**Hand-over after the visit to the children's limb-fitting centre**

The centre fits children who have lost a leg below the knee. They outgrow a leg within a year or so, and each replacement means a new build and a long wait. The centre wants an adjustable, 3D-printed below-knee prosthetic leg, junior size, with no power, that grows with its wearer. Its own technicians will fit and repair it. They expect 50 a year.

What they need:

- Wearer up to 60 kg, walking every day and standing on one leg.
- 75 mm of growth, set in steps of 3 mm or finer. A parent does this at home, weight off the leg, with at most one small hand tool. The setting must not creep while walking.
- At the shortest setting the limb's end sits no more than 310 mm above the floor.
- The limb, in its liner, is about 80 mm across at the end and swells to 85 mm during the day. The child must be able to tighten and release the fit by hand. At least 110 mm of limb must be held.
- The foot goes into a child's shoe: at most 160 mm long and 80 mm wide.
- At most 130 mm across at the widest point, to go under trousers.
- At least 4 degrees of give at the ankle each way.
- No more than 1.3 kg.
- Rain, sweat and playground sand; wiped clean with soapy water.
- Structural test to ISO 10328, at the level for 60 kg, before a child walks on it.

Works cost should stay under €1,200 a leg, with tooling spread over three years.

We would build it in our own small plastics workshop. Two limits: our filament printers cannot run filled, soft or high-temperature plastics, and one person assembles each leg at a bench.

---

## What one step does to the leg

A 60 kg wearer stands with 600 N. I take 1.2 times that at the peak of a step: 720 N. At toe-off it acts on the ball of the foot, 67 mm ahead of the leg's axis, so the ankle and everything above it see 720 N × 0.067 m = 48 N m. This bending sizes most pieces; the weight alone is easy.

## Growing, flexing and gripping

| Choice | Option | Result |
|---|---|---|
| Length | Clamped smooth tube | At friction 0.2 it needs 720 / 0.2 = 3.6 kN of grip on a printed wall. Out |
| | Cross pin in a row of holes | 6 mm holes need about 12 mm pitch; the brief asks for 3 mm. Out |
| | **Screw inside two sliding shins** | 2 mm a turn, any setting. Chosen |
| Ankle | Pinned hinge with bumpers | Needs a pin, bushes and two bumpers, with sand in the joint. Out |
| | **One elastic block** | No sliding faces. Chosen |
| Socket | Rigid cup | Made for 85 mm, it leaves 2.5 mm a side at 80 mm. Out |
| | **Four soft flaps, laced** | Follow the limb. Chosen |

## The length screw and its slide

A bought M16 × 2 screw, 110 mm long, hangs head up. At full growth it still fills its insert; one of 150 mm would only add 0.05 kg. Its head sits in a thumbwheel, and its thread runs in a steel insert in the top of the inner shin. A 20 mm boss under the cradle rests on the head, so weight passes into steel and not through the wheel: 720 N / 314 mm² = 2.3 MPa. The lead angle is 2.5 degrees, so weight cannot turn the screw.

The inner shin is an octagon, 40.5 mm across its main flats, in a bore with 0.2 mm play a side. It cannot turn. Fully out, 63 mm still guides, and the step's moment becomes a couple of at least 48 / 0.063 = 0.76 kN. At its waist the inner shin's modulus is about 4.1 cm³, so even the whole moment there gives 12 MPa.

An M4 screw in the back takes out the rattle. Its head seats on its nut when the tip is 0.8 mm into a polyurethane strip, so a hard pull on the key cannot crack the wall. Backed off 1.5 turns, it clears the strip but still stops the slide at the end of its groove.

## An ankle that stops itself

The block sits between two upright plates of the keel, and its tongue rises into the inner shin's collar. The collar hangs 1.4 mm above the plates, whose inner edges are 15 mm from the axis: atan(1.4 / 15) = 5.3 degrees each way. The plate tops slope 8 degrees, so that a harder step lays the collar flat on them.

If the front plate takes the whole moment at 16.5 mm, it carries 48 / 0.0165 = 2.9 kN over about 31.5 × 3 mm, or 31 MPa. The block is then pulled with 2.9 − 0.7 = 2.2 kN. Bare screws would cut into soft polyurethane, so each M5 runs in an 8 mm aluminium sleeve. A collar sleeve takes 1.1 kN over 30 mm: 4.1 N m on 40.6 mm³, or 102 MPa.

## A stiff keel in a soft foot

The keel at its saddle is 17.6 mm deep and 41.5 mm wide, less a pocket in each flank. 720 N × 52 mm = 37 N m on 1.9 cm³ gives 20 MPa. The foot is split on its middle plane, so each half leaves its mould sideways and the keel can be renewed. The keel clears the rib under its heel by just over 2 mm, so the heel gives at landing.

## Hands against forces

| Movement | Needs | Available |
|---|---|---|
| Thumbwheel, weight off (10 N) | 0.03 N m, under 1 N at the rim | A finger |
| Thumbwheel, standing (600 N) | about 1.6 N m, 46 N at the rim | Too much for a thumb; set it unloaded |
| Lace dial | 2 × 30 N × 8 mm = 0.48 N m | Fingers on a 27.5 mm knob |
| Ankle | 48 N m | Block, then the keel plate as stop |

## Materials within the shop's limits

The printers take no filled nylon, polycarbonate or polyurethane. The two pieces with the hardest bending are therefore milled, and the soft ones are moulded or cut. I allow only three moulds: two foot halves and one flap, used four times a leg. Moulds for the keel and shins would be spread over only 150 legs.

| Piece | Material | Process, and what it asks |
|---|---|---|
| Keel | PA6-GF30 | Milled in plan, then from each flank and from the front |
| Inner shin | PC | Milled; flat faces, open ends |
| Foot halves | TPU | Moulded; 0.7 degree draft |
| Ankle block | TPU | Milled from 30 mm sheet; one flat outline |
| Lock strip | TPU | Milled from 3 mm sheet |
| Outer shin | PETG | Printed upright; steep roofs over its hollows |
| Cradle | PETG | Printed rim down; bevelled groove, support inside the bowl |
| Thumbwheel | ASA | Printed flat |
| Flaps (4) | TPU | Moulded, holes drilled |
| Pads | EVA foam | Cut flat from 6 mm sheet; all but the floor pad then curved |

Bought: length screw, thread insert, sleeves, heat-set inserts, fasteners and two ratchet lace reels.

## Laces and flaps

Each flap hooks a bead into a groove round the cradle. The limb levering about 100 mm above it pulls with 48 / 0.1 = 480 N; over 85 × 1.5 mm of bead that is 3.8 MPa. Three small screws only keep it there. Two 0.8 mm laces run through the flaps' eyelets to reels sewn on the front flap. The only other strands are the threads that sew the reels on.

## Building and mending it

1. Close the foot halves on the keel with eleven M3 screws.
2. Press the sleeves into the ankle block; with screws in silicone grease, bolt it to the keel, then the inner shin to it. Mineral grease can crack the shin's polycarbonate, here and in step 4.
3. Slide on the outer shin and fit the lock screw.
4. Lay in the wheel and run the greased screw down through it.
5. Fit the cradle with four upright and three radial M4 screws, then its pads.
6. Screw on the padded flaps, sew on the reels and thread the laces.

A flap comes off with its three screws once the laces are out. The upright cradle screws lie under the floor pad, which must be peeled off and replaced to take the wheel out.

## Check against the brief

| Target | Verdict |
|---|---|
| 60 kg wearer | Not shown: the stresses above are static sums. Fatigue from daily walking must be worked out for every loaded piece, once the weak ones are thickened, and then tested |
| 75 mm growth, 3 mm steps | Met: 75 mm, 2 mm a turn |
| One tool, no creep | One 3 mm hex key; screw self-locking. Creep over many steps to be tested |
| Limb end at most 310 mm up | Met: 283 mm |
| 80 to 85 mm limb, fitted by hand | Met on size: 86 mm in the bowl, flaps move 10 degrees out and 9 in. Comfort to be tested |
| 110 mm of limb held | Met: 124 mm |
| Foot 160 × 80 mm | Met: 145 × 71 mm |
| 130 mm across | Met: 118 mm side to side over the flap screws, 129 mm front to back over the lower lace reel. That reel's centre sits 50 mm above the flap screws, where the front flap lies further in; at 43 mm the leg would measure just over 130 mm |
| Ankle 4 degrees | Met: 5.3 each way to the stop; stiffness to be tested |
| 1.3 kg | Missed, by estimate. The specified mass is 1.4 kg: the pieces add up to about 1.25 kg, and thick print walls add 0.12 to 0.17 kg. Will the centre accept 1.4 kg or so, plus any thicker walls? |
| Rain, sand, washing | To be tested; the blackened steel length screw, lock screw and its nut must be dried, with the outer shin taken off. That is impossible inside the foot and ankle, so the screws and nuts there are stainless, and the ankle's screws are greased where they run in aluminium sleeves, or sweat would eat the sleeves. Will the centre accept that drying? If not, the blackened pieces must become rustproof |
| ISO 10328 | Missed as drawn: the shell, the cradle and the keel's plates must first be thickened, as the weak spots say. The sums for the other pieces stop at 720 N and must be redone at the standard's higher loads. Then to be tested |
| €1,200 | Not costed: bought parts, material, machine and bench hours and the moulds' share over 150 legs must be added up before release. Served by three moulds only, printed shells, a standard screw and bought reels |

Weak spots. The first two could make a child fall and hold up release; their cures are not yet in the model below. The third adds to the missed 1.3 kg and stays open until the centre answers; the fourth is drawn so, to spare the lock screw:

- The PETG shell and cradle have the least margin, above all across their layers. Their walls must be thickened until they bear the ISO 10328 loads at the strength of test bars pulled across the layers; this adds weight.
- Only 4 mm of keel plate stands above the top ankle hole, where pressure may reach three times the average. That is 3 × 31 = 93 MPa, against about 110 MPa for moist PA6-GF30: the plates must be thickened for the same loads, the ankle screws lengthened, and the foot screw close behind the rear plate moved back to make room.
- The steel screw alone weighs about 0.19 kg.
- The lock strip yields under a full step, and the printed bore then takes the load.

design.py (build123d, millimetres) builds the pieces and their assembly, and ends with product, the parts list, where each made piece names the folder of its shop programs. Its other words: bodies: what moves as one, the first standing still; joins: how the copies of a body hold; joints: a tree, each at 0 in the pose drawn; after: joints that move first; holds_by: the pair that keeps a setting, or hand, or load; stops: copies that meet at the end of a range; couples: gears, screws, belts and cables; cables: drawn only; order: each copy with the way it comes from, and how far; show: about six seconds of the product at work; comes_out: pulls right out; flexes: a piece that bends as the hinge; carries: the load of its use; yearly: how many are made in a year; spec: the ratings, loads, sizes and flows of such a product; drives: what moves each axis; tools: tool points with their payload. Part 1 of 2:

FILE: design.py
"""Adjustable below-knee prosthetic leg, junior size. X points to the toe, Z runs up the length screw."""
import functools
import math

from build123d import *


STIFF = "PETG"
KEEL_STUFF, PYLON_STUFF = "PA6-GF30", "PC"
# Foot halves, ankle block and flaps are 95A polyurethane; the printer takes none, so they are moulded or milled
ELASTIC = "TPU"

BED_EDGE, LEAD_IN = 0.4, 0.8  # chamfers on the print bed, and where one piece enters another

# ---- Foot. Rows: x, half width, sole, top, width of the rounded top edge
FOOT_ROWS = [(-40, 4, 9, 14, 11), (-38.5, 13, 4, 21, 11), (-35, 20.5, 1.5, 28, 11), (-29, 25, 0, 34.5, 11), (-22, 26.8, 0, 39, 11),
             (-12, 27.3, 0.4, 40.5, 11.5), (0, 27.5, 2, 40.5, 12), (18, 29.5, 3, 40, 12.5), (34, 33.5, 2.3, 34.5, 11), (50, 36, 0.9, 28, 8.5),
             (67, 36, 0, 23, 6), (86, 35.8, 2.3, 19.7, 4), (92, 31.5, 4, 19, 4), (98, 23, 5.7, 18.3, 4), (102.5, 13.5, 7.5, 17, 4), (104, 7, 9.2, 15.4, 4), (104.6, 2, 11, 13.6, 4)]
ROOM_ROWS = [(-37.3, 3, 9, 15, 8), (-35.7, 11, 6.3, 20, 8), (-32.5, 17.5, 4.3, 26.5, 8), (-27, 22.7, 3.3, 33, 8.3), (-20, 24, 3.2, 37, 8.8),
             (-12, 24.2, 3.4, 38.1, 9.4), (0, 24.5, 4.7, 38.1, 9.8), (18, 26.7, 5.7, 37.6, 10.4), (34, 30.7, 5, 32, 8.9), (50, 32.6, 3.9, 25.6, 6.2),
             (67, 32.6, 3, 20.7, 3.7), (82, 32.6, 4.4, 17.9, 2.2), (89, 28.5, 6, 16.9, 2), (95, 22, 7.7, 16.1, 2), (99.5, 12.5, 9.3, 14.8, 2), (101.8, 3.5, 10.5, 13.8, 2)]
SOLE_EDGE, ROOM_EDGE, TOP_EDGE_RATIO = 3, 1.5, 1.4
# Each side rises in fine steps from the heel to the arch, is flat at the ball, and has a facet at the toe's corner
STEPS_X, STEPS_Y, STEP_RISE = (-26, -21, -3.5, -0.7, 1.7, 3.5, 5, 6.4, 7.8, 9.1, 10.4, 11.7, 13, 14.3, 15.5, 16.7, 18), 26.6, 0.17
FLANK_Y, TOE_FACET_X, TOE_FACET_ANGLE = 35.3, 83.5, 28
DRAFT = 0.7  # on sole, instep, ribs and slots of the foot halves
TREAD = 0.5  # below this height the sole's draft runs out, so that heel and ball stand flat
# Cross screws M3: x, z, length, and the side from which a rib round the screw reaches toward the keel (None: through the keel)
SOLE, INSTEP, HEEL = 270, 90, 180
FOOT_SCREWS = [(26, 34, 50, INSTEP), (3.3, 31.4, 50, INSTEP), (-21.2, 31.4, 50, INSTEP), (-29.6, 17.8, 50, HEEL), (-13.3, 21.5, 50, None),
               (-22.5, 4.7, 50, SOLE), (0.5, 7.5, 50, SOLE), (25.7, 8, 60, SOLE), (49, 5.8, 65, SOLE), (74, 5.2, 65, SOLE), (65.3, 17, 65, INSTEP)]
FOOT_HOLE, FOOT_HEAD_BORE, FOOT_NUT_POCKET, FOOT_NUT_ROOM = 3.3, 5.8, 5.6, 3.4  # each screw stands two pitches out of its nut

# ---- Keel: a beam between the foot's ribs that tapers to a springy toe. It clears the heel's rib by 2.4, so that the heel gives
PLATE_T, PLATE_W, PLATE_TOP, PLATE_R, PLATE_EDGE, PLATE_PLAY, PLATE_GAP = 3, 41.5, 69.6, 5, 0.2, 0.1, 30
PLATE_X = PLATE_GAP / 2 + PLATE_T
PLATE_LEAN = 8  # the plates' tops slope outward by the ankle's tilt under a full step, so that the collar then lies flat on them
KEEL_HEEL, KEEL_TOE, KEEL_W, KEEL_SADDLE, KEEL_FILLET = -37, 101.5, 59.5, 28.4, 4.5
# Corners of the underside, the forefoot's top and the heel's top (x, z, radius), and of the plan (x, half width, radius)
KEEL_UNDER = [(KEEL_HEEL, 9.8, 0), (30, 11.1, 40), (50.2, 8.9, 5), (56.7, 3.5, 4), (66.5, 3, 4), (72.8, 8.3, 5), (KEEL_TOE, 11, 0)]
KEEL_INSTEP = [(KEEL_TOE, 13.3, 0), (72, 15.8, 6), (65, 13.6, 6), (28, 31, 10), (PLATE_X, 31, KEEL_FILLET)]
KEEL_BACK = [(-PLATE_X, 25, 8), (-25.5, 14.5, KEEL_FILLET), (KEEL_HEEL, 14.5, 0)]
KEEL_PLAN = [(KEEL_HEEL, 2, 0), (-31, PLATE_W / 2, 13), (33, PLATE_W / 2, 20), (60, KEEL_W / 2, 20), (90, KEEL_W / 2, 20), (KEEL_TOE, 2, 0)]
KEEL_POCKET_X, KEEL_POCKET_Z, KEEL_POCKET_W, KEEL_WEB = (-8.5, 39), 19.7, 9, 8  # a pocket in each flank, on the neutral line
# The foot's ribs round its screws, and the bosses under heads and nuts, which hold the keel's flanks: where they end, by the screw's length
RIB_W, BOSS_D, BOSS_Y = 6, 9, {50: PLATE_W / 2, 60: 25.5, 65: KEEL_W / 2}

# ---- Ankle
BLOCK_Z, BLOCK_T, BLOCK_W, BLOCK_H, BLOCK_BODY_H, BLOCK_R, BLOCK_EDGE = 46, 29.9, 40, 56.1, 24.7, 2.5, 1.5
TONGUE_W, TONGUE_ROOT_R, TONGUE_PLAY = 27, 3.5, 0.1
DIAMOND_Z, DIAMOND_Y, DIAMOND_RISE = 57.2, 8.7, 5.3
ANKLE_HOLES = [(0, DIAMOND_Z + DIAMOND_RISE), (0, DIAMOND_Z - DIAMOND_RISE), (-DIAMOND_Y, DIAMOND_Z), (DIAMOND_Y, DIAMOND_Z)]
COLLAR_HOLES = [(0, 78.4), (0, 90.7)]
M5_HOLE = 5.3
# A spacer sleeve round each M5 takes the block's pull as a beam, and gives the nut something hard to tighten on
SLEEVE_D, BLOCK_HOLE = 8, 7.9

# ---- Inner shin
INNER_Z, INNER_H = 71, 176.5
COLLAR_X, COLLAR_Y, COLLAR_H, COLLAR_R, COLLAR_EDGE, COLLAR_BLEND = 45, 46.1, 35.5, 17.5, 1.5, 3
POCKET_X, POCKET_Y, POCKET_H = BLOCK_T + 2 * TONGUE_PLAY, TONGUE_W + 2 * TONGUE_PLAY, BLOCK_Z + BLOCK_H - INNER_Z  # for the block's tongue
RELIEF_Y, RELIEF_R, RELIEF_H = 33.2, 4.2, 4.5  # the pocket is this wide in its corners, and at its mouth for the tongue's root
NUT_SLOT_W, NUT_SLOT_END, NUT_SLOT_DEPTH = 8.2, 1.6, 2  # holds both collar nuts against turning
SLIDE_AF, SLIDE_CORNER, SLIDE_PLAY = 40.5, 10, 0.2  # with this play the bore takes the step's moment off the lock screw
SLIDE_DIAGONAL = (SLIDE_AF - SLIDE_CORNER) / math.sqrt(2)
INNER_BORE, INNER_BORE_X = 26, 1.8  # it lies forward, which leaves a thick wall under the lock screw
WAIST_SPAN, WAIST_DEPTH = (122, 167), 3  # the slanting faces are cut back where they never leave the outer shin
KEY_INSERT_D, KEY_INSERT_PITCH, KEY_INSERT_L = 22, 1.5, 22  # key-locking insert M16 x 2, outside M22 x 1.5
KEY_W, KEY_DEPTH, KEY_L, KEYS = 2.4, 1.2, 8, 4
TRAVEL, SHUT = 75, 2.2  # the whole slide, and what is left of it inward
# The lock screw (ISO 4762 M4 x 10) clamps the slide by pressing its tip into a polyurethane strip in a groove. Its head seats on its nut,
# so the strip sets the force, however hard the key is turned. Backed off, it still stops the slide at the groove's end
LOCK_D, LOCK_L, LOCK_PITCH, LOCK_LOOSE = 4, 10, 0.7, 540
LOCK_GROOVE_W, LOCK_GROOVE_DEPTH, LOCK_GROOVE_R, LOCK_GROOVE_L = 7, 5.8, 3, TRAVEL + 2 * LOCK_D
STRIP_T, STRIP_PLAY = 3, 0.2
STRIP_X = LOCK_GROOVE_DEPTH - SLIDE_AF / 2

# ---- Outer shin. Rows: height, front, back, half width, front and rear corner radius
SHIN_Z, SHIN_H, SHIN_FOOT_R = 109, 163.8, 4.5
SHIN_ROWS = [(0, 27.5, -26.7, 30, 17.5, 14.5), (15, 28.2, -27.3, 31.8, 17.8, 15), (40, 29.2, -30, 34.4, 18.2, 16.5), (65, 29.8, -37.3, 36.7, 18.6, 18),
             (90, 29.8, -44, 39, 19, 19.5), (115, 29.5, -46.3, 41.3, 19.5, 21), (145, 29, -46.3, 43.9, 20.5, 22), (SHIN_H, 29, -46.2, 44.25, 21, 22)]
SHIN_TOP = SHIN_Z + SHIN_H
SCOOP_X, SCOOP_W, SCOOP_FLOOR, SCOOP_TIPS, SCOOP_SHOULDERS, SCOOP_R, SCOOP_BLEND, SCOOP_LIP = -1, 20, 29, (42, 137), (55, 121), 5, 4, 3
CHANNEL_W, CHANNEL_FLOOR, CHANNEL_TOP, CHANNEL_R, CHANNEL_LIP = 25, -29.3, 132, 4, 2
LOCK_H, SEAM_W, SEAM_DEPTH = 41, 0.6, 0.3
LOCK_GROOVE_H = SHIN_Z + LOCK_H - INNER_Z + TRAVEL - SHUT + (LOCK_D - LOCK_GROOVE_L) / 2  # the groove's middle on the inner shin
# The lock screw's nut (half-thread tee nut M4, outside as DIN 1624) goes in from the bore, so that the screw pulls its flange against the wall
TEE_FLANGE_D, TEE_FLANGE_T, TEE_BARREL_D, TEE_L, TEE_PRONG, TEE_PRONGS, TEE_SINK = 15, 0.8, 5.5, 6, (2.5, 0.8, 3), 4, 0.2
TEE_PLAIN_D, TEE_PLAIN_L = 4.2, 3 * LOCK_PITCH  # the barrel's plain end takes the screw's thread run-out (ISO 4762), so that the head reaches its seat
LOCK_X = -(SLIDE_AF / 2 + SLIDE_PLAY + TEE_SINK + TEE_L)  # the end of the nut's barrel, where the head seats
MOUTH_EDGE = 1.7  # clears the collar's blend
BULKHEAD_H = INNER_Z + INNER_H + SHUT - SHIN_Z  # the short stop
SHANK_BORE = 16.6
WELL_R, WELL_DEPTH = (13, 26.5), 1.8  # a recess in the bulkhead, round the boss on which the wheel's hub rests
# Rooms between skin and guide tube: wall, ribs, floor, where the roof leaves the tube and the skin, and its ridge
SHIN_WALL, SHIN_RIB, HOLLOW_FLOOR, TUBE_EAVES, SKIN_EAVES, RIDGE = 2, 2.2, 10, 130.5, 139, 150

# ---- Thumbwheel and length screw (ISO 4017 M16 x 110, which still fills its insert at full growth)
WHEEL_D, WHEEL_T, WHEEL_EDGE, WHEEL_GROOVES, GROOVE_R, GROOVE_DEPTH = 69.5, 14, 0.8, 18, 1.3, 0.9
WHEEL_HUB_D, WHEEL_RIM, WHEEL_WEB, WHEEL_SPOKES = 32, 2.6, 1.4, 6  # the pockets stay under the cradle
WHEEL_PLAY, WINDOW_W, WINDOW_EDGE = 0.3, 43, 1.8
END_PLAY = 0.5  # of wheel and screw head together, between the bulkhead and the cradle's boss
WHEEL_POCKET_D = 70.6  # the screw meets its bore before the wheel can meet the pocket
PILOT_H, STEP_X = 3.9, 17  # the outer shin's rim steps down in front, and takes the cradle's pilot
SCREW_D, SCREW_PITCH, SCREW_L, SCREW_AF, SCREW_HEAD = 16, 2, 110, 24, 10
HEX_POCKET_AF, HEX_POCKET_DEPTH = 24.3, 10.2
PIVOT_D, PIVOT_H = 20, 0.6  # a boss rests the cradle on the flat of the screw's head, and keeps the wearer's weight off the wheel
SCREW_Z = SHIN_TOP - PILOT_H - PIVOT_H - SCREW_HEAD
WHEEL_Z = SCREW_Z + HEX_POCKET_DEPTH - WHEEL_T
WHEEL_POCKET_H = SHIN_TOP - WHEEL_Z + END_PLAY

# ---- Cradle; heights from the top of the outer shin
SOCKET_X, CRADLE_R, CRADLE_H, SKIRT_H, SKIRT_SLOPE, SKIRT_EDGE, SKIRT_PLAY = -7.5, 55, 44.7, 22.5, 5, 2.5, 0.3
RIM_H = CRADLE_H - SKIRT_H
BROW_FRONT, BROW_R, BROW_SPAN = 38, 36.5, (-3, 14.5)  # under the flaps the front draws back to the shin, so that a thumb reaches the wheel
NOTCH_W, NOTCH_DEPTH, NOTCH_R = 77, 13, 3
PILOT_PLAY = 0.6  # the skirt alone locates the cradle
PAD_T = 6
BOWL_R, BOWL_FLOOR = 49, 6  # the bowl steps in by the foam's thickness, so that its two pads meet and leave nothing bare
BOWL_FLOOR_R, BOWL_LEDGE = BOWL_R - PAD_T, BOWL_FLOOR + PAD_T
CRADLE_SCREW_DROP, M4_HOLE, M4_HEAD_BORE = 10.3, 4.5, 7.6
CRADLE_SCREW_L, CRADLE_GRIP, INSERT_SINK = 14, 6.5, 0.3  # the screws end clear of the wheel
SHIN_SIDE, SHIN_BACK = SHIN_ROWS[-1][3], SOCKET_X - SHIN_ROWS[-1][2]
SHIN_INSERTS = [(90, SHIN_SIDE - INSERT_SINK), (180, SHIN_BACK - INSERT_SINK), (270, SHIN_SIDE - INSERT_SINK)]  # angle, radius about the socket's axis
CRADLE_SCREWS = [(angle, radius + CRADLE_GRIP) for angle, radius in SHIN_INSERTS]
# Four upright M4 under the bowl's pad hold the cradle's back down at toe-off, so that the radial screws are not sheared
TIE_PAIRS, TIE_L, TIE_GRIP, TIE_HEAD_BORE = [(-36, 26), (-40, 11)], 12, 3.6, 8
TIES = [(x, side * y) for x, y in TIE_PAIRS for side in (-1, 1)]
# Heat-set inserts: hole, length. They are drawn at the size of their holes; their knurls stand proud of it and melt in
M3_INSERT, M4_INSERT, INSERT_EDGE, INSERT_ROOM = (4, 4), (5, 8), 0.3, 1.5

# ---- Flaps; u runs across the flap at the pad's outer face, h up from the flap's screws
FLAPS, FLAP_SCREW_H = 4, 16
FLAP_Z = SHIN_TOP + FLAP_SCREW_H
FLAP_T, FLAP_TOP, FLAP_BOTTOM, FLAP_EDGE = 3, 120, -2.6, 1.2
FLAP_OUT, FLAP_R, FLARE = 48.8, 78, (RIM_H - FLAP_SCREW_H, 47)  # formed to the curve that the laces give it
FLAP_AXIS = FLAP_OUT - FLAP_R
FLAP_SIDE = [(36.6, 12), (26, 66), (22.8, FLAP_TOP)]
FLAP_SHOULDER = [(38, FLAP_BOTTOM), (40.7, 3), (40.7, 7)]
EAR_R, EAR_ANGLE, EAR_HOLE, EAR_SEAT_D, EAR_SEAT_R, EAR_SEAT_FLARE, FLAP_SCREW_L = 4.15, 40.6, 3.3, 5.8, 57.3, 40, 8
# A bead along each flap's root hooks into a groove round the cradle and takes the flap's pull; the screws only keep it there
BEAD_DEPTH, BEAD_SPAN, BEAD_PLAY, RIM_SEAT_D = 1.5, (-2.4, 2.7), 0.1, 5
BACKING_W, BACKING_SPAN, BACKING_R = 3, (12.5, 38), FLAP_R + 1  # ribs behind the lattice carry the pad where the flap flares away from it
LATTICE_ROWS, LATTICE_START, LATTICE_RISE, LATTICE_PITCH = 9, 6.7, 12.85, 17.3
DIAMOND_W, DIAMOND_H, DIAMOND_R, SLIVER_R, BORDER, LATTICE_SPAN = 10.8, 16, 1.5, 0.5, 2.8, (3, 114.5)
HOLE_FLARE = [(-4.2, -0.1), (-2.2, 0.1), (-0.7, 0.55), (0.8, 1.9)]  # depth from the outer face, widening
EYELETS = {"low": (27.3, 33), "mid": (17.5, 71.2), "top": (19, 116.4)}
EYELET_T, EYELET_R, EYELET_FOOT, EYELET_RISE, EYELET_HOLE = 3.2, 2.4, 3.5, 1.3, 2
PAD_BOTTOM, PAD_INSET = 12, 0.5
RIM_PAD_H, RIM_PAD_GAP = RIM_H - BOWL_LEDGE, 1

# ---- Lace reels; the lower one's centre sits above the flap's flare, which keeps the leg under 130 from front to back
REEL_H, LACE_LEVEL = {"lower": 50.1, "upper": 101.5}, {"lower": "low", "upper": "top"}
FLANGE_D, FLANGE_T, HOUSING_D, HOUSING_H, KNOB_D, KNOB_H, KNOB_GRIPS = 38, 1.2, 25, 8.8, 27.5, 8.5, 5
SPOOL_D, SPOOL_ROOM = 16, 20
GUIDE_R, GUIDE_SIZE, LACE_H, LACE_EXIT_ANGLE, LACE_D = 15.5, (4.5, 3.6, 4.8), 2.8, 35, 0.8
FLANGE_HOLES, FLANGE_HOLE_R = 10, 16.5
THREAD_D, REEL_SINK = 0.4, 0.6  # four tacks of black thread sew each flange on, and draw it into the soft flap
FLAP_RANGE = (-10, 9)  # spread to put the leg on, and drawn in until the pads nearly meet

UP, DOWN = (Align.CENTER, Align.CENTER, Align.MIN), (Align.CENTER, Align.CENTER, Align.MAX)


def polar(radius, angle):
    return radius * math.cos(math.radians(angle)), radius * math.sin(math.radians(angle))


def radial(angle, radius, z, x=0):
    """A place on an upright cylinder about (x, 0), with its Z pointing outward."""
    return Pos(x, 0, z) * Rot(0, 0, angle) * Pos(radius, 0, 0) * Rot(0, 90, 0)


def even(rows, count):
    """Rows at even steps, on curves that pass through the given ones and never overshoot them."""
    steps = [math.dist(a[:2], b[:2]) for a, b in zip(rows, rows[1:])]
    rates = [[(v - u) / h for u, v in zip(a, b)] for a, b, h in zip(rows, rows[1:], steps)]
    slopes = [rates[0], *([2 * p * q / (p + q) if p * q > 0 else 0 for p, q in zip(a, b)] for a, b in zip(rates, rates[1:])), rates[-1]]
    out = []
    for i in range(count):
        s, k = i * sum(steps) / (count - 1), 0
        while k < len(steps) - 1 and s > steps[k]:
            s, k = s - steps[k], k + 1
        t, h = s / steps[k], steps[k]
        out.append([(1 + 2 * t) * (1 - t) ** 2 * a + t * (1 - t) ** 2 * h * p + t * t * (3 - 2 * t) * b + t * t * (t - 1) * h * q
                    for a, b, p, q in zip(rows[k], rows[k + 1], slopes[k], slopes[k + 1])])
    return out


# ---------------------------------------------------------------- foot
def foot_loft(rows, edge):
    """The left half of a foot-shaped body."""
    slope = math.tan(math.radians(DRAFT))
    with BuildPart() as body:
        for x, w, z0, z1, top in even(rows, 46):
            low = min(edge, 0.28 * (z1 - z0), 0.6 * w)
            wide, high = min(top, 0.6 * w), min(top * TOP_EDGE_RATIO, 0.55 * (z1 - z0))
            sole, instep = z0 + (w - low) * slope * min(1, z0 / TREAD), z1 - (w - wide) * slope
            with BuildSketch(Plane.YZ.offset(x)):
                with BuildLine():
                    Polyline((w - wide, instep), (0, z1), (0, z0), (w - low, sole))
                    Bezier((w - low, sole), (w - 0.45 * low, sole), (w, sole + 0.45 * low), (w, sole + low))
                    Line((w, sole + low), (w, instep - high))
                    Bezier((w, instep - high), (w, instep - 0.45 * high), (w - 0.45 * wide, instep), (w - wide, instep))
                make_face()
        loft()
    return body.part


@functools.cache
def foot_body():
    with BuildPart() as body:
        add(foot_loft(FOOT_ROWS, SOLE_EDGE))
        with BuildSketch(Plane.XY.offset(-1)):
            steps = [(x, STEPS_Y + k * STEP_RISE) for k, span in enumerate(zip(STEPS_X, STEPS_X[1:])) for x in span]
            toe = Vector(TOE_FACET_X, FLANK_Y) + Vector(polar(25, -TOE_FACET_ANGLE))
            Polygon(*steps, (STEPS_X[-1], FLANK_Y), (TOE_FACET_X, FLANK_Y), (toe.X, toe.Y), (toe.X, 40), (STEPS_X[0], 40), align=None)
        extrude(amount=BLOCK_Z, mode=Mode.SUBTRACT)
    return body.part


@functools.cache
def foot_room():
    """The room in the left foot half, round its ribs and bosses, with the slots for the keel's plates."""
    with BuildPart() as room:
        add(foot_loft(ROOM_ROWS, ROOM_EDGE))
        for x, z, length, side in FOOT_SCREWS:
            if side:
                with BuildSketch(Plane.XZ.offset(1)):
                    with Locations(Pos(x, z) * Pos(polar(RIB_W, side))):
                        SlotCenterToCenter(2 * RIB_W, RIB_W, rotation=side)
                extrude(amount=-36, taper=-DRAFT, mode=Mode.SUBTRACT)
            with BuildSketch(Plane.XZ.offset(-BOSS_Y[length])):
                with Locations((x, z)):
                    Circle(BOSS_D / 2)
            extrude(amount=-8, taper=-DRAFT, mode=Mode.SUBTRACT)
        lean = PLATE_W / 2 * math.tan(math.radians(DRAFT))
        with BuildSketch(Plane.XZ):
            with Locations([(s * (PLATE_X - PLATE_T / 2), KEEL_SADDLE) for s in (1, -1)]):
                Rectangle(PLATE_T + 2 * (PLATE_PLAY + lean), BLOCK_Z - KEEL_SADDLE, align=(Align.CENTER, Align.MIN))
        extrude(amount=-(PLATE_W / 2 + PLATE_PLAY), taper=DRAFT)
    return room.part


def foot_seat(length):
    """How far from the seam a cross screw's head and nut bear."""
    return (length - FOOT_NUT_ROOM) / 2


@functools.cache
def foot_holes(nuts):
    """Screw holes of a foot half, with pockets for the nuts or the heads."""
    with BuildPart() as holes:
        for x, z, length, _ in FOOT_SCREWS:
            with BuildSketch(Plane.XZ):
                with Locations((x, z)):
                    Circle(FOOT_HOLE / 2)
            extrude(amount=-foot_seat(length))
            with BuildSketch(Plane.XZ.offset(-foot_seat(length))):
                with Locations((x, z)):
                    if nuts:
                        RegularPolygon(FOOT_NUT_POCKET / 2, 6, major_radius=False)
                    else:
                        Circle(FOOT_HEAD_BORE / 2)
            extrude(amount=-7, taper=-DRAFT)
    return holes.part


def foot_half(nuts):
    with BuildPart() as half:
        add(foot_body())
        add(foot_room(), mode=Mode.SUBTRACT)
        add(foot_holes(nuts), mode=Mode.SUBTRACT)
    return half.part


def make_left_foot_half():
    return foot_half(nuts=False)


def make_right_foot_half():
    with BuildPart() as half:
        mirror(foot_half(nuts=True), about=Plane.XZ)
    return half.part


def rounded_outline(corners):
    """A polygon through corners (x, y, radius)."""
    with BuildSketch() as outline:
        Polygon(*(corner[:2] for corner in corners), align=None)
        for x, y, radius in corners:
            if radius:
                fillet(outline.vertices().sort_by_distance((x, y, 0))[0], radius)
    return outline.sketch


PLATE_EDGE_Z = PLATE_TOP - PLATE_T * math.tan(math.radians(PLATE_LEAN))
KEEL_HOLES = [(x, z) for x, z, _, side in FOOT_SCREWS if not side]


def keel_side():
    front = [(PLATE_X, PLATE_EDGE_Z, 0), (PLATE_GAP / 2, PLATE_TOP, 0), (PLATE_GAP / 2, KEEL_SADDLE, KEEL_FILLET)]
    return rounded_outline([*KEEL_UNDER, *KEEL_INSTEP, *front, *((-x, z, r) for x, z, r in front[::-1]), *KEEL_BACK])


def keel_plan():
    return rounded_outline([*((x, -y, r) for x, y, r in KEEL_PLAN), *KEEL_PLAN[::-1]])


def keel_pocket():
    with BuildSketch() as pocket:
        with Locations((sum(KEEL_POCKET_X) / 2, KEEL_POCKET_Z)):
            SlotOverall(KEEL_POCKET_X[1] - KEEL_POCKET_X[0], KEEL_POCKET_W)
    return pocket.sketch


def make_keel():
    side, plan, pocket = keel_side(), keel_plan(), keel_pocket()
    with BuildPart() as keel:
        with BuildSketch(Plane.XZ):
            add(side)
        extrude(amount=KEEL_W, both=True)
        with BuildSketch():
            add(plan)
        extrude(amount=INNER_Z, mode=Mode.INTERSECT)
        fillet(keel.edges().filter_by(lambda e: PLATE_EDGE_Z + 0.01 < e.center().Z < PLATE_TOP - 0.01), PLATE_R)
        fillet(keel.edges().filter_by(lambda e: abs(abs(e.center().X) - PLATE_X) < 0.01 and e.center().Z > PLATE_TOP - PLATE_R), PLATE_EDGE)
        for way in (1, -1):
            with BuildSketch(Plane.XZ.offset(way * KEEL_WEB / 2)):
                add(pocket)
            extrude(amount=way * KEEL_W / 2, mode=Mode.SUBTRACT)
        with Locations(Plane.YZ):
            with Locations(ANKLE_HOLES):
                Hole(M5_HOLE / 2, 2 * PLATE_X)
        with Locations([Pos(x, 0, z) * Rot(s * 90, 0, 0) * Pos(0, 0, PLATE_W / 2) for x, z in KEEL_HOLES for s in (1, -1)]):
            CounterSinkHole(FOOT_HOLE / 2, FOOT_HOLE / 2 + LEAD_IN, PLATE_W / 2 + 1, 90)
    return keel.part


# ---------------------------------------------------------------- ankle and shin
def block_outline():
    with BuildSketch() as outline:
        Rectangle(BLOCK_W, BLOCK_BODY_H, align=(Align.CENTER, Align.MIN))
        Rectangle(TONGUE_W, BLOCK_H, align=(Align.CENTER, Align.MIN))
        roots = outline.vertices().group_by(Axis.Y)[1].filter_by(lambda v: abs(v.X) < BLOCK_W / 2 - 1)
        fillet([v for v in outline.vertices() if v not in roots], BLOCK_R)
        fillet(outline.vertices().filter_by(lambda v: abs(abs(v.X) - TONGUE_W / 2) + abs(v.Y - BLOCK_BODY_H) < 0.01), TONGUE_ROOT_R)
    return outline.sketch


BLOCK_HOLES = [(y, z - BLOCK_Z) for y, z in ANKLE_HOLES + COLLAR_HOLES]


def make_ankle_block():
    outline = block_outline()
    with BuildPart() as block:
        with BuildSketch(Plane.YZ):
            add(outline)
        extrude(amount=BLOCK_T / 2, both=True)
        fillet(block.faces().filter_by(Axis.X).edges(), BLOCK_EDGE)
        with Locations(Plane.YZ):
            with Locations(BLOCK_HOLES):
                Hole(BLOCK_HOLE / 2)
    return block.part


def slide_section(play=0):
    """The octagon on which the two shins slide."""
    with BuildSketch() as section:
        Rectangle(SLIDE_AF + 2 * play, SLIDE_AF + 2 * play)
        chamfer(section.vertices(), SLIDE_CORNER + play * (2 - math.sqrt(2)))
    return section.sketch


def collar_section():
    with BuildSketch() as section:
        RectangleRounded(COLLAR_X, COLLAR_Y, COLLAR_R)
    return section.sketch


def tongue_mouth():
    with BuildSketch() as mouth:
        RectangleRounded(POCKET_X, RELIEF_Y, RELIEF_R)
    return mouth.sketch


def tongue_pocket():
    with BuildSketch() as pocket:
        Rectangle(POCKET_X, RELIEF_Y - 2 * RELIEF_R)
        Rectangle(POCKET_X - 2 * RELIEF_R, POCKET_Y)
        with GridLocations(POCKET_X - 2 * RELIEF_R, RELIEF_Y - 2 * RELIEF_R, 2, 2):
            Circle(RELIEF_R)
    return pocket.sketch


def lock_groove(play=0):
    with BuildSketch() as groove:
        RectangleRounded(LOCK_GROOVE_W - 2 * play, LOCK_GROOVE_L - 2 * play, LOCK_GROOVE_R - play)
    return groove.sketch


def nut_slot():
    (_, low), (_, high) = COLLAR_HOLES
    with BuildSketch() as slot:
        with Locations((0, (low + high) / 2 - INNER_Z)):
            SlotCenterToCenter(high - low + 2 * NUT_SLOT_END, NUT_SLOT_W, rotation=90)
    return slot.sketch


def slide_waste():
    """What the collar's section loses to the slide's eight faces; each blends into the collar."""
    waste = []
    for k in range(8):
        with BuildPart() as cut:
            with Locations((SLIDE_DIAGONAL if k % 2 else SLIDE_AF / 2, 0, COLLAR_H)):
                Box(COLLAR_R, COLLAR_Y, INNER_H, align=(Align.MIN, Align.CENTER, Align.MIN))
            fillet(cut.edges().filter_by(Axis.Y).group_by(Axis.Z)[0].sort_by(Axis.X)[0], COLLAR_BLEND)
        waste.append(Rot(0, 0, 45 * k) * cut.part)
    return waste


def waist_waste():
    low, high = WAIST_SPAN
    with BuildPart() as cut:
        with Locations((SLIDE_DIAGONAL - WAIST_DEPTH, 0, low)):
            Box(COLLAR_R, COLLAR_Y, high - low, align=(Align.MIN, Align.CENTER, Align.MIN))
        fillet(cut.edges().filter_by(Axis.Y).group_by(Axis.X)[0], COLLAR_BLEND)
    return [Rot(0, 0, 45 + 90 * k) * cut.part for k in range(4)]


def make_inner_shin():
    collar, waste, groove, slot, mouth, pocket = collar_section(), slide_waste() + waist_waste(), lock_groove(), nut_slot(), tongue_mouth(), tongue_pocket()
    with BuildPart() as shin:
        with BuildSketch():
            add(collar)
        extrude(amount=INNER_H)
        fillet(shin.edges().group_by(Axis.Z)[0], COLLAR_EDGE)
        add(waste, mode=Mode.SUBTRACT)
        chamfer(shin.edges().group_by(Axis.Z)[-1], LEAD_IN)
        extrude(mouth, amount=RELIEF_H, mode=Mode.SUBTRACT)
        extrude(pocket, amount=POCKET_H, mode=Mode.SUBTRACT)
        with Locations((INNER_BORE_X, 0)):
            Cylinder(INNER_BORE / 2, INNER_H - KEY_INSERT_L, align=UP, mode=Mode.SUBTRACT)
        with Locations(Plane.YZ):
            with Locations([(y, z - INNER_Z) for y, z in COLLAR_HOLES]):
                Hole(M5_HOLE / 2)
        with BuildSketch(Plane.YZ.offset(-COLLAR_X / 2)):
            add(slot)
        extrude(amount=NUT_SLOT_DEPTH, mode=Mode.SUBTRACT)
        with Locations((0, 0, INNER_H)):
            CounterSinkHole(KEY_INSERT_D / 2, KEY_INSERT_D / 2 + BED_EDGE, KEY_INSERT_L + 1, 90)
        with BuildSketch(Plane.YZ.offset(-SLIDE_AF / 2)):
            with Locations((0, LOCK_GROOVE_H)):
                add(groove)
        extrude(amount=LOCK_GROOVE_DEPTH, mode=Mode.SUBTRACT)
    return shin.part


def make_lock_strip():
    outline = lock_groove(STRIP_PLAY)
    with BuildPart() as strip:
        with BuildSketch():
            add(outline)
        extrude(amount=STRIP_T)
    return strip.part


def shin_section(front, back, half, front_r, rear_r, grow=0):
    with BuildSketch() as section:
        with Locations(((front + back) / 2, 0)):
            Rectangle(front - back + 2 * grow, 2 * (half + grow))
        fillet(section.vertices().group_by(Axis.X)[-1], front_r + grow)
        fillet(section.vertices().group_by(Axis.X)[0], rear_r + grow)
    return section.sketch


def scoop_outline():
    with BuildSketch() as outline:
        right, left = SCOOP_X + SCOOP_W / 2, SCOOP_X - SCOOP_W / 2
        Polygon((SCOOP_X, SCOOP_TIPS[0]), *((right, h) for h in SCOOP_SHOULDERS), (SCOOP_X, SCOOP_TIPS[1]),
                *((left, h) for h in SCOOP_SHOULDERS[::-1]), align=None)
    return outline.sketch


def scoops():
    """The six-sided recesses in the sides of the outer shin."""
    corners = scoop_outline()
    with BuildPart() as tool:
        with BuildSketch(Plane.XZ.offset(-SCOOP_FLOOR)) as outline:
            add(corners)
            fillet(outline.vertices(), SCOOP_R)
        extrude(amount=-25)
        fillet(tool.faces().sort_by(Axis.Y)[0].edges(), SCOOP_BLEND)
        mirror(about=Plane.XZ)
    return tool.solids()


def shin_hollow():
    """Five rooms between the outer shin's skin and its guide tube; their steep roofs print without support."""
    rows = even(SHIN_ROWS, 165)
    rows = [min(rows, key=lambda row: abs(row[0] - HOLLOW_FLOOR - (SKIN_EAVES - HOLLOW_FLOOR) * k / 20)) for k in range(21)]
    sections = [Pos(0, 0, h) * shin_section(*sizes, grow=-SHIN_WALL) for h, *sizes in rows]
    top = Pos(0, 0, RIDGE) * shin_section(*rows[-1][1:], grow=SKIN_EAVES - RIDGE - SHIN_WALL)
    tube, flare, scoop = slide_section(SLIDE_PLAY + SHIN_WALL), slide_section(SLIDE_PLAY + SHIN_WALL + RIDGE + 1 - TUBE_EAVES), scoop_outline()
    with BuildPart() as hollow:
        loft(sections)
        loft([sections[-1], top], ruled=True)
        loft([tube, Pos(0, 0, TUBE_EAVES) * tube, Pos(0, 0, RIDGE + 1) * flare], ruled=True, mode=Mode.SUBTRACT)
        for way in (1, -1):
            with BuildSketch(Plane.XZ.offset(way * (SCOOP_FLOOR - SHIN_WALL))):
                add(scoop)
                offset(amount=SHIN_WALL + 0.1, kind=Kind.INTERSECTION)
            extrude(amount=way * SCOOP_FLOOR, mode=Mode.SUBTRACT)
        with BuildSketch():
            with Locations((SCOOP_X, 0)):
                Rectangle(SHIN_RIB, 2 * WHEEL_D)
            # two ribs stand behind the edges of the slide's front face; the back, which takes the lock screw, is solid
            with GridLocations(0, SLIDE_AF - 2 * SLIDE_CORNER, 1, 2):
                Rectangle(WHEEL_D, SHIN_RIB, align=(Align.MIN, Align.CENTER))
            Rectangle(WHEEL_D, CHANNEL_W + 2 * SHIN_WALL, align=(Align.MAX, Align.CENTER))
        extrude(amount=SHIN_H, mode=Mode.SUBTRACT)
    return hollow.solids()


SHIN_INSERT_PLACES = [*(radial(a, r, SHIN_H - CRADLE_SCREW_DROP, SOCKET_X) for a, r in SHIN_INSERTS), *(Pos(x, y, SHIN_H) for x, y in TIES)]
LOCK_INSERT_PLACE = radial(180, SLIDE_AF / 2 + SLIDE_PLAY + TEE_SINK, LOCK_H)


def make_outer_shin():
    sections = [Pos(0, 0, h) * shin_section(*sizes) for h, *sizes in even(SHIN_ROWS, 15)]
    bore, recesses, hollow, tee = slide_section(SLIDE_PLAY), scoops(), shin_hollow(), make_lock_insert()
    with BuildPart() as shin:
        loft(sections)
        fillet(shin.faces().sort_by(Axis.Z)[0].edges(), SHIN_FOOT_R)
        chamfer(shin.faces().sort_by(Axis.Z)[-1].edges(), LEAD_IN)
        add(recesses, mode=Mode.SUBTRACT)
        lips = shin.edges(Select.NEW).filter_by(lambda e: e.geom_type == GeomType.BSPLINE and abs(e.center().X - SCOOP_X) < SCOOP_W / 2 + 0.1)
        fillet(lips, SCOOP_LIP)
        with BuildPart(mode=Mode.SUBTRACT) as channel:
            with Locations((CHANNEL_FLOOR, 0, CHANNEL_TOP)):
                Box(30, CHANNEL_W, CHANNEL_TOP, align=(Align.MAX, Align.CENTER, Align.MAX))
            fillet(channel.edges(), CHANNEL_R)
        lips = shin.edges(Select.NEW).filter_by(lambda e: e.geom_type == GeomType.BSPLINE and abs(e.center().Y) < CHANNEL_W / 2 + 0.1)
        fillet(lips, CHANNEL_LIP)
        with BuildSketch():
            add(bore)
        extrude(amount=BULKHEAD_H, mode=Mode.SUBTRACT)
        loft([Pos(0, 0, -1) * slide_section(SLIDE_PLAY + MOUTH_EDGE + 1), Pos(0, 0, MOUTH_EDGE + 1) * slide_section(SLIDE_PLAY - 1)], mode=Mode.SUBTRACT)
        Hole(SHANK_BORE / 2)
        with Locations((0, 0, SHIN_H)):
            Hole(WHEEL_POCKET_D / 2, WHEEL_POCKET_H)
            Cone(WHEEL_POCKET_D / 2 - LEAD_IN, WHEEL_POCKET_D / 2 + LEAD_IN, 2 * LEAD_IN, align=DOWN, mode=Mode.SUBTRACT)
        with BuildSketch(Plane.XY.offset(SHIN_H)):
            Rectangle(WHEEL_D / 2, WINDOW_W, align=(Align.MIN, Align.CENTER))
        extrude(amount=-WHEEL_POCKET_H, mode=Mode.SUBTRACT)
        with BuildSketch(Plane.XY.offset(SHIN_H - WHEEL_POCKET_H)):
            Circle(WELL_R[1])
            Circle(WELL_R[0], mode=Mode.SUBTRACT)
        extrude(amount=-WELL_DEPTH, mode=Mode.SUBTRACT)
        # the step lies clear of the cradle, so that the window's thin edges carry nothing
        with Locations((STEP_X, 0, SHIN_H - PILOT_H - WHEEL_PLAY)):
            Box(WHEEL_D, 2 * WHEEL_D, 2 * PILOT_H, align=(Align.MIN, Align.CENTER, Align.MIN), mode=Mode.SUBTRACT)
        with BuildSketch(Plane.YZ.offset(STEP_X)):
            with Locations((0, SHIN_H - PILOT_H - WHEEL_PLAY - WINDOW_EDGE)):
                Trapezoid(WINDOW_W + 2 * WINDOW_EDGE, WINDOW_EDGE, 135, align=(Align.CENTER, Align.MIN))
        extrude(amount=WHEEL_D / 2, mode=Mode.SUBTRACT)
        with Locations(SHIN_INSERT_PLACES):
            CounterSinkHole(M4_INSERT[0] / 2, M4_INSERT[0] / 2 + INSERT_EDGE, M4_INSERT[1] + 2 * INSERT_ROOM, 90)
        with Locations(LOCK_INSERT_PLACE):
            add(tee, mode=Mode.SUBTRACT)
            Cylinder(TEE_BARREL_D / 2, TEE_L, align=UP, mode=Mode.SUBTRACT)
            with Locations((0, 0, TEE_L)):
                Cylinder(M4_HEAD_BORE / 2, LOCK_L, align=UP, mode=Mode.SUBTRACT)
            with Locations((0, 0, TEE_FLANGE_T)):
                Cylinder(TEE_FLANGE_D / 2 + TEE_SINK, 2 * TEE_FLANGE_T, align=DOWN, mode=Mode.SUBTRACT)
        # a fine seam runs down the back from the lock screw
        with BuildSketch(Plane.XZ):
            back = [(row[2] + SEAM_DEPTH, row[0]) for row in even(SHIN_ROWS, 41) if row[0] < LOCK_H]
            Polygon(*back, (CHANNEL_FLOOR - 2, back[-1][1]), (CHANNEL_FLOOR - 2, 0), align=None)
        extrude(amount=SEAM_W / 2, both=True, mode=Mode.SUBTRACT)
        add(hollow, mode=Mode.SUBTRACT)
    return shin.part


def make_thumbwheel():
    with BuildPart() as wheel:
        Cylinder(WHEEL_D / 2, WHEEL_T, align=UP)
        chamfer(wheel.edges().filter_by(GeomType.CIRCLE), WHEEL_EDGE)
        with PolarLocations(WHEEL_D / 2 + GROOVE_R - GROOVE_DEPTH, WHEEL_GROOVES):
            Hole(GROOVE_R, WHEEL_T)
        Hole(SHANK_BORE / 2)
        with BuildSketch(Plane.XY.offset(WHEEL_T)):
            RegularPolygon(HEX_POCKET_AF / 2, 6, major_radius=False)
        extrude(amount=-HEX_POCKET_DEPTH, mode=Mode.SUBTRACT)
        chamfer(wheel.faces().sort_by(Axis.Z)[-1].inner_wires()[0].edges(), LEAD_IN)
        with BuildSketch(Plane.XY.offset(WHEEL_T)) as pockets:
            Circle(WHEEL_D / 2 - WHEEL_RIM)
            Circle(WHEEL_HUB_D / 2, mode=Mode.SUBTRACT)
            with PolarLocations(WHEEL_D / 4, WHEEL_SPOKES):
                Rectangle(WHEEL_D / 2, WHEEL_WEB, mode=Mode.SUBTRACT)
            fillet(pockets.vertices(), 2)
        extrude(amount=WHEEL_WEB - WHEEL_T, mode=Mode.SUBTRACT)
    return wheel.part


# ---------------------------------------------------------------- socket
FLAP_ANGLES = [360 / FLAPS * k for k in range(FLAPS)]
EAR_ANGLES = (-EAR_ANGLE, 0, EAR_ANGLE)
RIM_ANGLES = [flap + ear for flap in FLAP_ANGLES for ear in EAR_ANGLES]
RIM_INSERT_R = CRADLE_R - BEAD_DEPTH - BEAD_PLAY


def bead_ring(play=0):
    """The flaps' bead all round the cradle: flat above, where it bears, and bevelled below, so that its groove prints without support."""
    low, high = BEAD_SPAN
    inner, outer = CRADLE_R - BEAD_DEPTH - play, CRADLE_R + 0.1
    with BuildPart() as ring:
        with BuildSketch(Plane.XZ):
            Polygon((inner, high), (inner, low + outer - inner - play), (outer, low - play), (outer, high), align=None)
        revolve(axis=Axis.Z)
    return ring.part


def brow_waste():
    """What the cradle's cylinder loses in front."""
    with BuildPart() as waste:
        for k in range(9):
            t = k / 8
            front = BROW_FRONT + (CRADLE_R + 0.3 - BROW_FRONT) * t * t * (2 - t * t)
            with BuildSketch(Plane.XY.offset(BROW_SPAN[0] + (BROW_SPAN[1] - BROW_SPAN[0]) * t)):
                reach = CRADLE_R + 0.2 + 0.5 * t
                centre = Vector(front - BROW_R, math.sqrt((reach - BROW_R) ** 2 - (front - BROW_R) ** 2))
                blend = centre.normalized() * reach
                with BuildLine():
                    Line((front, -centre.Y), (front, centre.Y))
                    RadiusArc((front, centre.Y), blend, -BROW_R)
                    Polyline(blend, (blend.X, 60), (60, 60), (60, -60), (blend.X, -60), (blend.X, -blend.Y))
                    RadiusArc((blend.X, -blend.Y), (front, -centre.Y), -BROW_R)
                make_face()
        loft()
        extrude(waste.faces().sort_by(Axis.Z)[0], amount=SKIRT_H)
    return waste.part


def make_cradle():
    waste, seat, groove = brow_waste(), shin_section(*SHIN_ROWS[-1][1:], grow=SKIRT_PLAY), bead_ring(BEAD_PLAY)
    hem = Plane(Pos(-CRADLE_R, 0, -SKIRT_H) * Rot(0, -SKIRT_SLOPE, 0))
    with BuildPart() as cradle:
        with Locations((0, 0, -SKIRT_H)):
            Cylinder(CRADLE_R, CRADLE_H, align=UP)
        split(bisect_by=hem)
        fillet(cradle.faces().sort_by(Axis.Z)[0].edges(), SKIRT_EDGE)
        chamfer(cradle.faces().sort_by(Axis.Z)[-1].edges(), BED_EDGE)
        with BuildSketch(Pos(-SOCKET_X, 0, -PILOT_H)):
            add(seat)
        extrude(amount=-SKIRT_H, mode=Mode.SUBTRACT)
        chamfer(cradle.faces().filter_by(hem)[0].inner_wires()[0].edges(), LEAD_IN)
        add(waste, mode=Mode.SUBTRACT)
        # the rim of the outer shin goes in round a pilot, which bears on the screw's head
        with BuildSketch(Pos(-SOCKET_X, 0)):
            add(seat)
            split(bisect_by=Plane.YZ.offset(STEP_X + PILOT_PLAY), keep=Keep.BOTTOM)
            Circle(WHEEL_POCKET_D / 2 - PILOT_PLAY, mode=Mode.SUBTRACT)
        extrude(amount=-PILOT_H, mode=Mode.SUBTRACT)
        with BuildSketch(Pos(-SOCKET_X, 0, -PILOT_H)):
            Circle(PIVOT_D / 2)
        extrude(amount=-PIVOT_H)
        with BuildSketch(Plane.YZ.offset(STEP_X)) as notch:
            side, top, low, r = NOTCH_W / 2, -PILOT_H, -NOTCH_DEPTH, NOTCH_R
            Polygon((side, top), (-side, top), (-side, low), (-side - 4 * r, low - 2 * r), (side + 4 * r, low - 2 * r), (side, low), align=None)
            fillet(notch.vertices().group_by(Axis.Y)[-1], 1)
            fillet(notch.vertices().group_by(Axis.Y)[1], r)
        extrude(amount=CRADLE_R, mode=Mode.SUBTRACT)
        with Locations((0, 0, RIM_H)):
            CounterBoreHole(BOWL_FLOOR_R, BOWL_R, RIM_PAD_H, RIM_H - BOWL_FLOOR)
        with Locations([Pos(x - SOCKET_X, y, BOWL_FLOOR) for x, y in TIES]):
            CounterBoreHole(M4_HOLE / 2, TIE_HEAD_BORE / 2, BOWL_FLOOR - TIE_GRIP, BOWL_FLOOR + 1)
        with Locations([radial(a, seat_r, -CRADLE_SCREW_DROP) for a, seat_r in CRADLE_SCREWS]):
            Hole(M4_HOLE / 2, CRADLE_SCREW_L)
            Cylinder(M4_HEAD_BORE / 2, CRADLE_SCREW_L, align=UP, mode=Mode.SUBTRACT)
        add(Pos(0, 0, FLAP_SCREW_H) * groove, mode=Mode.SUBTRACT)
        with Locations([radial(a, RIM_INSERT_R, FLAP_SCREW_H) for a in RIM_ANGLES]):
            CounterSinkHole(M3_INSERT[0] / 2, M3_INSERT[0] / 2 + INSERT_EDGE, M3_INSERT[1] + INSERT_ROOM, 90)
            Cylinder(RIM_SEAT_D / 2, FLAP_T, align=UP, mode=Mode.SUBTRACT)
    return cradle.part


def flap_arc(h):
    """Centre and radius of the flap's inner face at a height: it hugs the cradle, and flattens above it."""
    t = min(max((h - FLARE[0]) / (FLARE[1] - FLARE[0]), 0), 1)
    t = t * t * (3 - 2 * t)
    radius = 1 / ((1 - t) / CRADLE_R + t / FLAP_R)
    return CRADLE_R + (FLAP_OUT - CRADLE_R) * t - radius, radius


def on_flap(u, h, above=0):
    """A point on the flap's outer face, or above it."""
    centre, radius = flap_arc(h)
    angle, shift = u / FLAP_R, centre - FLAP_AXIS
    reach = shift * math.cos(angle) + math.sqrt((radius + FLAP_T + above) ** 2 - (shift * math.sin(angle)) ** 2)
    return Vector(FLAP_AXIS + reach * math.cos(angle), reach * math.sin(angle), h)


def flap_plane(u, h):
    """The plane that touches the flap's outer face there; its X runs along u."""
    across, up = on_flap(u + 1, h) - on_flap(u - 1, h), on_flap(u, h + 4) - on_flap(u, h - 4)
    return Plane(on_flap(u, h), x_dir=across, z_dir=across.cross(up))


@functools.cache
def flap_form(above):
    """All that lies behind the flap's inner face (0) or its outer face (FLAP_T)."""
    with BuildPart() as form:
        for h in range(-15, 136, 5):
            centre, radius = flap_arc(h)
            x, y = centre + math.sqrt((radius + above) ** 2 - 49 ** 2), 49
            with BuildSketch(Plane.XY.offset(h)):
                with BuildLine():
                    ThreePointArc((x, -y), (centre + radius + above, 0), (x, y))
                    Polyline((x, y), (0, y), (0, -y), (x, -y))
                make_face()
        loft()
    return form.part


def side_u(h):
    """Half the flap's width at a height."""
    side = Edge.make_three_point_arc(*FLAP_SIDE)
    return side.arc_center.X - math.sqrt(side.radius ** 2 - (h - side.arc_center.Y) ** 2)


def wrapped_outline(corners, side):
    """The wedge that an outline in (u, h) sweeps about the axis of the flap's curve; corners and side are its right half, from below."""
    with BuildPart() as wedge:
        for x in (25, 65):
            below, edge = ([((x - FLAP_AXIS) * math.tan(u / FLAP_R), h) for u, h in points] for points in (corners, side))
            with BuildSketch(Plane.YZ.offset(x)):
                with BuildLine():
                    right = Spline(edge)
                    mirror(right, about=Plane.YZ)
                    Line(edge[-1], (-edge[-1][0], edge[-1][1]))
                    Polyline((-edge[0][0], edge[0][1]), *((-y, h) for y, h in below[::-1]), *below, edge[0])
                make_face()
        loft(ruled=True)
    return wedge.part

@functools.cache
def lattice(bottom, border, least):
    """The diamond openings above a height, each as (u, h, its outline about that point), cut short at the border; least: the narrowest that is kept."""
    with BuildSketch() as field:
        with BuildLine():
            side = ThreePointArc(*((side_u(h) - border, h) for h in (bottom, FLAP_SIDE[1][1], LATTICE_SPAN[1])))
            other = mirror(side, about=Plane.YZ).edge()
            Line(side @ 0, other @ 0)
            Line(side @ 1, other @ 1)
        make_face()
    openings = []
    for row in range(LATTICE_ROWS):
        h = LATTICE_START + row * LATTICE_RISE
        for column in range(-4 + row % 2, 5, 2):
            u = column * LATTICE_PITCH / 2
            wide = side_u(h) - border - abs(u) + DIAMOND_W / 2
            if h < bottom or wide < least:
                continue
            corner = DIAMOND_R if wide > 2 * DIAMOND_R else SLIVER_R
            with BuildSketch() as opening:
                Polygon((DIAMOND_W / 2, 0), (0, DIAMOND_H / 2), (-DIAMOND_W / 2, 0), (0, -DIAMOND_H / 2), align=None)
                add(Pos(-u, -h) * field.sketch, mode=Mode.INTERSECT)
                offset(amount=-corner)
                offset(amount=corner)
            openings.append((u, h, opening.face()))
    return openings


def flap_ears():
    with BuildPart() as ears:
        with Locations([radial(a, CRADLE_R, 0) for a in EAR_ANGLES]):
            Cylinder(EAR_R, 12)
    return ears.solids()


@functools.cache
def flap_openings():
    """The lattice's openings, rounded toward the outer face; the middle screw's ear stands into the one above it."""
    ear = flap_ears().sort_by(Axis.X)[-1]
    return [Solid.make_loft([flap_plane(u, h).offset(depth) * face.outer_wire().offset_2d(wider) for depth, wider in HOLE_FLARE]) - ear
            for u, h, face in lattice(LATTICE_SPAN[0], BORDER, 3 * SLIVER_R)]


@functools.cache
def flap_outline():
    heights, ears = [FLAP_SIDE[0][1] + (FLAP_TOP - FLAP_SIDE[0][1]) * k / 6 for k in range(7)], flap_ears()
    with BuildPart() as outline:
        add(wrapped_outline(FLAP_SHOULDER, [(side_u(h), h) for h in heights]))
        add(ears)
    return outline.part


@functools.cache
def flap_bead():
    ring, outline = bead_ring(), flap_outline()
    with BuildPart() as bead:
        add(ring)
        add(outline, mode=Mode.INTERSECT)
    return bead.part


def backing_section(width):
    """The middle of the lattice's lower struts, seen along X."""
    def node(column, row):
        return Vector(BACKING_R * math.sin(column * LATTICE_PITCH / 2 / FLAP_R), LATTICE_START + row * LATTICE_RISE)

    with BuildSketch() as struts:
        for row in range(3):
            for column in range(-3 + row % 2, 4, 2):
                for other in (column - 1, column + 1):
                    if abs(other) < 4:
                        a, b = node(column, row), node(other, row + 1)
                        with Locations((a + b) / 2):
                            Rectangle((b - a).length, width, rotation=math.degrees(math.atan2((b - a).Y, (b - a).X)))
        with Locations((0, sum(BACKING_SPAN) / 2)):
            Rectangle(2 * CRADLE_R, BACKING_SPAN[1] - BACKING_SPAN[0] + width - BACKING_W, mode=Mode.INTERSECT)
    return struts.sketch


@functools.cache
def flap_backing():
    """Ribs from the flap's flare to the back of its pad."""
    thin, thick, behind = backing_section(BACKING_W - 0.3), backing_section(BACKING_W + 0.3), flap_form(0.5)
    with BuildPart() as ribs:
        loft([Plane.YZ.offset(40) * thin, Plane.YZ.offset(CRADLE_R + 1) * thick])
        add(behind, mode=Mode.INTERSECT)
        with Locations((FLAP_AXIS, 0)):
            Cylinder(FLAP_R, FLAP_TOP, align=UP, mode=Mode.SUBTRACT)
    return ribs.part


EYELET_PLANES = [flap_plane(s * u, h) for u, h in EYELETS.values() for s in (-1, 1)]


@functools.cache
def flap_eyelets():
    with BuildPart() as eyelet:
        with BuildSketch(Plane.YZ):
            with BuildLine():
                top = CenterArc((0, EYELET_RISE), EYELET_R, 20, 140)
                Polyline(top @ 1, (-EYELET_FOOT, -1.5), (EYELET_FOOT, -1.5), top @ 0)
            make_face()
        extrude(amount=EYELET_T / 2, both=True)
        fillet(eyelet.faces().filter_by(Axis.X).edges().filter_by(lambda e: e.center().Z > -1), 0.9)
    return [plane * eyelet.part for plane in EYELET_PLANES]


EAR_PLACES = [radial(a, EAR_SEAT_R, 0) for a in EAR_ANGLES]


def flap_seats():
    """The dished seats of the three screw heads."""
    with BuildPart() as seats:
        with Locations(EAR_PLACES):
            Cone(EAR_SEAT_D / 2, EAR_SEAT_D / 2 + math.tan(math.radians(EAR_SEAT_FLARE)), 1, align=UP)
    return seats.solids()


@functools.cache
def flap_sheet():
    """The curved sheet, with its outer face's edges rounded."""
    outer, inner, outline = flap_form(FLAP_T), flap_form(0), flap_outline()
    with BuildPart() as sheet:
        add(outer)
        add(inner, mode=Mode.SUBTRACT)
        add(outline, mode=Mode.INTERSECT)
        fillet(sheet.faces().sort_by(SortBy.AREA)[-1].edges(), FLAP_EDGE)
    return sheet.part


def make_flap():
    sheet, seats, bead, backing = flap_sheet(), flap_seats(), flap_bead(), flap_backing()
    with BuildPart() as flap:
        add(sheet)
        add(flap_openings(), mode=Mode.SUBTRACT)
        add([bead, backing, *flap_eyelets()])
        with Locations([plane * Pos(0, 0, EYELET_RISE) * Rot(0, 90, 0) for plane in EYELET_PLANES]):
            Hole(EYELET_HOLE / 2, EYELET_T)
        add(seats, mode=Mode.SUBTRACT)
        with Locations(EAR_PLACES):
            Hole(EAR_HOLE / 2, FLAP_T + BEAD_DEPTH)
    return flap.part


PAD_SIDE = [(side_u(h) - PAD_INSET, h) for h in (PAD_BOTTOM + (FLAP_TOP - PAD_BOTTOM) * k / 6 for k in range(7))]
PAD_R = FLAP_R - PAD_T / 2


def pad_openings():
    return lattice(PAD_BOTTOM + 3, PAD_INSET + 3, 2.2 * DIAMOND_R)


def make_flap_pad():  # curved one way only; at the flare it lies on the flap's ribs
    with BuildPart() as pad:
        with BuildSketch():
            with Locations((FLAP_AXIS, 0)):
                Circle(FLAP_R)
                Circle(FLAP_R - PAD_T, mode=Mode.SUBTRACT)
        extrude(amount=FLAP_TOP + 1)
        add(wrapped_outline([], PAD_SIDE), mode=Mode.INTERSECT)
        for u, h, face in pad_openings():
            plane = Pos(FLAP_AXIS, 0, h) * Rot(0, 0, math.degrees(u / FLAP_R)) * Plane.YZ.offset(PAD_R).location
            extrude(plane * face, amount=PAD_T, both=True, mode=Mode.SUBTRACT)
    return pad.part


def make_cradle_pad():
    with BuildPart() as pad:
        Cylinder(BOWL_FLOOR_R, PAD_T, align=UP)
    return pad.part


RIM_PAD_ANGLE = 360 - RIM_PAD_GAP


def make_rim_pad():
    with BuildPart() as pad:
        with BuildSketch(Plane.XZ):
            with Locations((BOWL_R, 0)):
                Rectangle(PAD_T, RIM_PAD_H, align=(Align.MAX, Align.MIN))
        revolve(axis=Axis.Z, revolution_arc=RIM_PAD_ANGLE)
    return pad.part


# ---------------------------------------------------------------- bought parts
BUTTON_HEADS = {3: (5.7, 1.65, 2), 4: (7.6, 2.2, 2.5), 5: (9.5, 2.75, 3)}  # ISO 7380: head, height, key
CAP_HEADS = {3: (5.5, 3, 2.5), 4: (7, 4, 3)}  # ISO 4762
M3_NUT, M5_LOCK_NUT = (5.5, 2.4), (8, 3.5, 5)  # ISO 4032 and DIN 985: across flats, height of the hexagon, height over the nylon ring


def socket_screw(d, length, button):
    head, high, key = (BUTTON_HEADS if button else CAP_HEADS)[d]
    with BuildPart() as screw:
        with BuildSketch(Plane.XZ):
            with BuildLine():
                shoulder, crown = ((head / 2, 0.15 * high), (0.65 * key, high)) if button else ((head / 2, 0.9 * high), (0.45 * head, high))
                Polyline(crown, (0, high), (0, -length), (0.38 * d, -length), (d / 2, 0.12 * d - length), (d / 2, 0), (head / 2, 0), shoulder)
                SagittaArc(crown, shoulder, (0.07 if button else 0.015) * d)
            make_face()
        revolve(axis=Axis.Z)
        with BuildSketch(Plane.XY.offset(high)):
            RegularPolygon(key / 2, 6, major_radius=False)
        extrude(amount=-0.55 * high, mode=Mode.SUBTRACT)
    return screw.part


def hexagon(af, high):
    """A nut's or bolt head's hexagon with its corners turned off."""
    with BuildPart() as part:
        Cylinder(0.58 * af, high, align=UP)
        chamfer(part.edges().filter_by(GeomType.CIRCLE), 0.07 * af)
        with BuildSketch():
            RegularPolygon(af / 2, 6, major_radius=False)
        extrude(amount=high, mode=Mode.INTERSECT)
    return part.part


def make_foot_nut():
    with BuildPart() as nut:
        add(hexagon(*M3_NUT))
        Hole(3 / 2)
    return nut.part


def make_lock_nut():
    flats, body, high = M5_LOCK_NUT
    with BuildPart() as nut:
        add(hexagon(flats, body))
        Cylinder(flats / 2 - 0.2, high, align=UP)
        fillet(nut.edges().sort_by(Axis.Z)[-1], 0.7)
        Hole(5 / 2)
    return nut.part


def make_sleeve():
    with BuildPart() as sleeve:
        Cylinder(SLEEVE_D / 2, PLATE_GAP)
        chamfer(sleeve.edges().filter_by(GeomType.CIRCLE), 0.2)
        Hole(M5_HOLE / 2)
    return sleeve.part


def make_lock_insert():
    with BuildPart() as nut:
        Cylinder(TEE_FLANGE_D / 2, TEE_FLANGE_T, align=UP)
        Cylinder(TEE_BARREL_D / 2, TEE_L, align=UP)
        with Locations((0, 0, TEE_FLANGE_T)):
            with PolarLocations((TEE_FLANGE_D - TEE_PRONG[0]) / 2 - 0.1, TEE_PRONGS):
                Box(*TEE_PRONG, align=UP)
        with Locations((0, 0, TEE_L)):
            CounterBoreHole(LOCK_D / 2, TEE_PLAIN_D / 2, TEE_PLAIN_L)
    return nut.part


def make_length_screw():
    with BuildPart() as screw:
        Cylinder(SCREW_D / 2, SCREW_L, align=DOWN)
        chamfer(screw.edges().sort_by(Axis.Z)[0], 0.6)
        add(hexagon(SCREW_AF, SCREW_HEAD))
    return screw.part


def make_heat_insert(d, outside, length):
    with BuildPart() as insert:
        Cylinder(outside / 2, length, align=DOWN)
        Hole(d / 2)
    return insert.part


def make_key_insert():
    with BuildPart() as insert:
        Cylinder(KEY_INSERT_D / 2, KEY_INSERT_L, align=DOWN)
        chamfer(insert.edges().filter_by(GeomType.CIRCLE), 0.7)
        Hole(SCREW_D / 2)
        # the four keys are driven in flush, and fill the top of their grooves
        with Locations((0, 0, -KEY_L)):
            with PolarLocations(KEY_INSERT_D / 2, KEYS):
                Box(2 * KEY_DEPTH, KEY_W, KEY_INSERT_L, align=DOWN, mode=Mode.SUBTRACT)
    return insert.part


LACE_EXITS = (LACE_EXIT_ANGLE, 180 - LACE_EXIT_ANGLE)
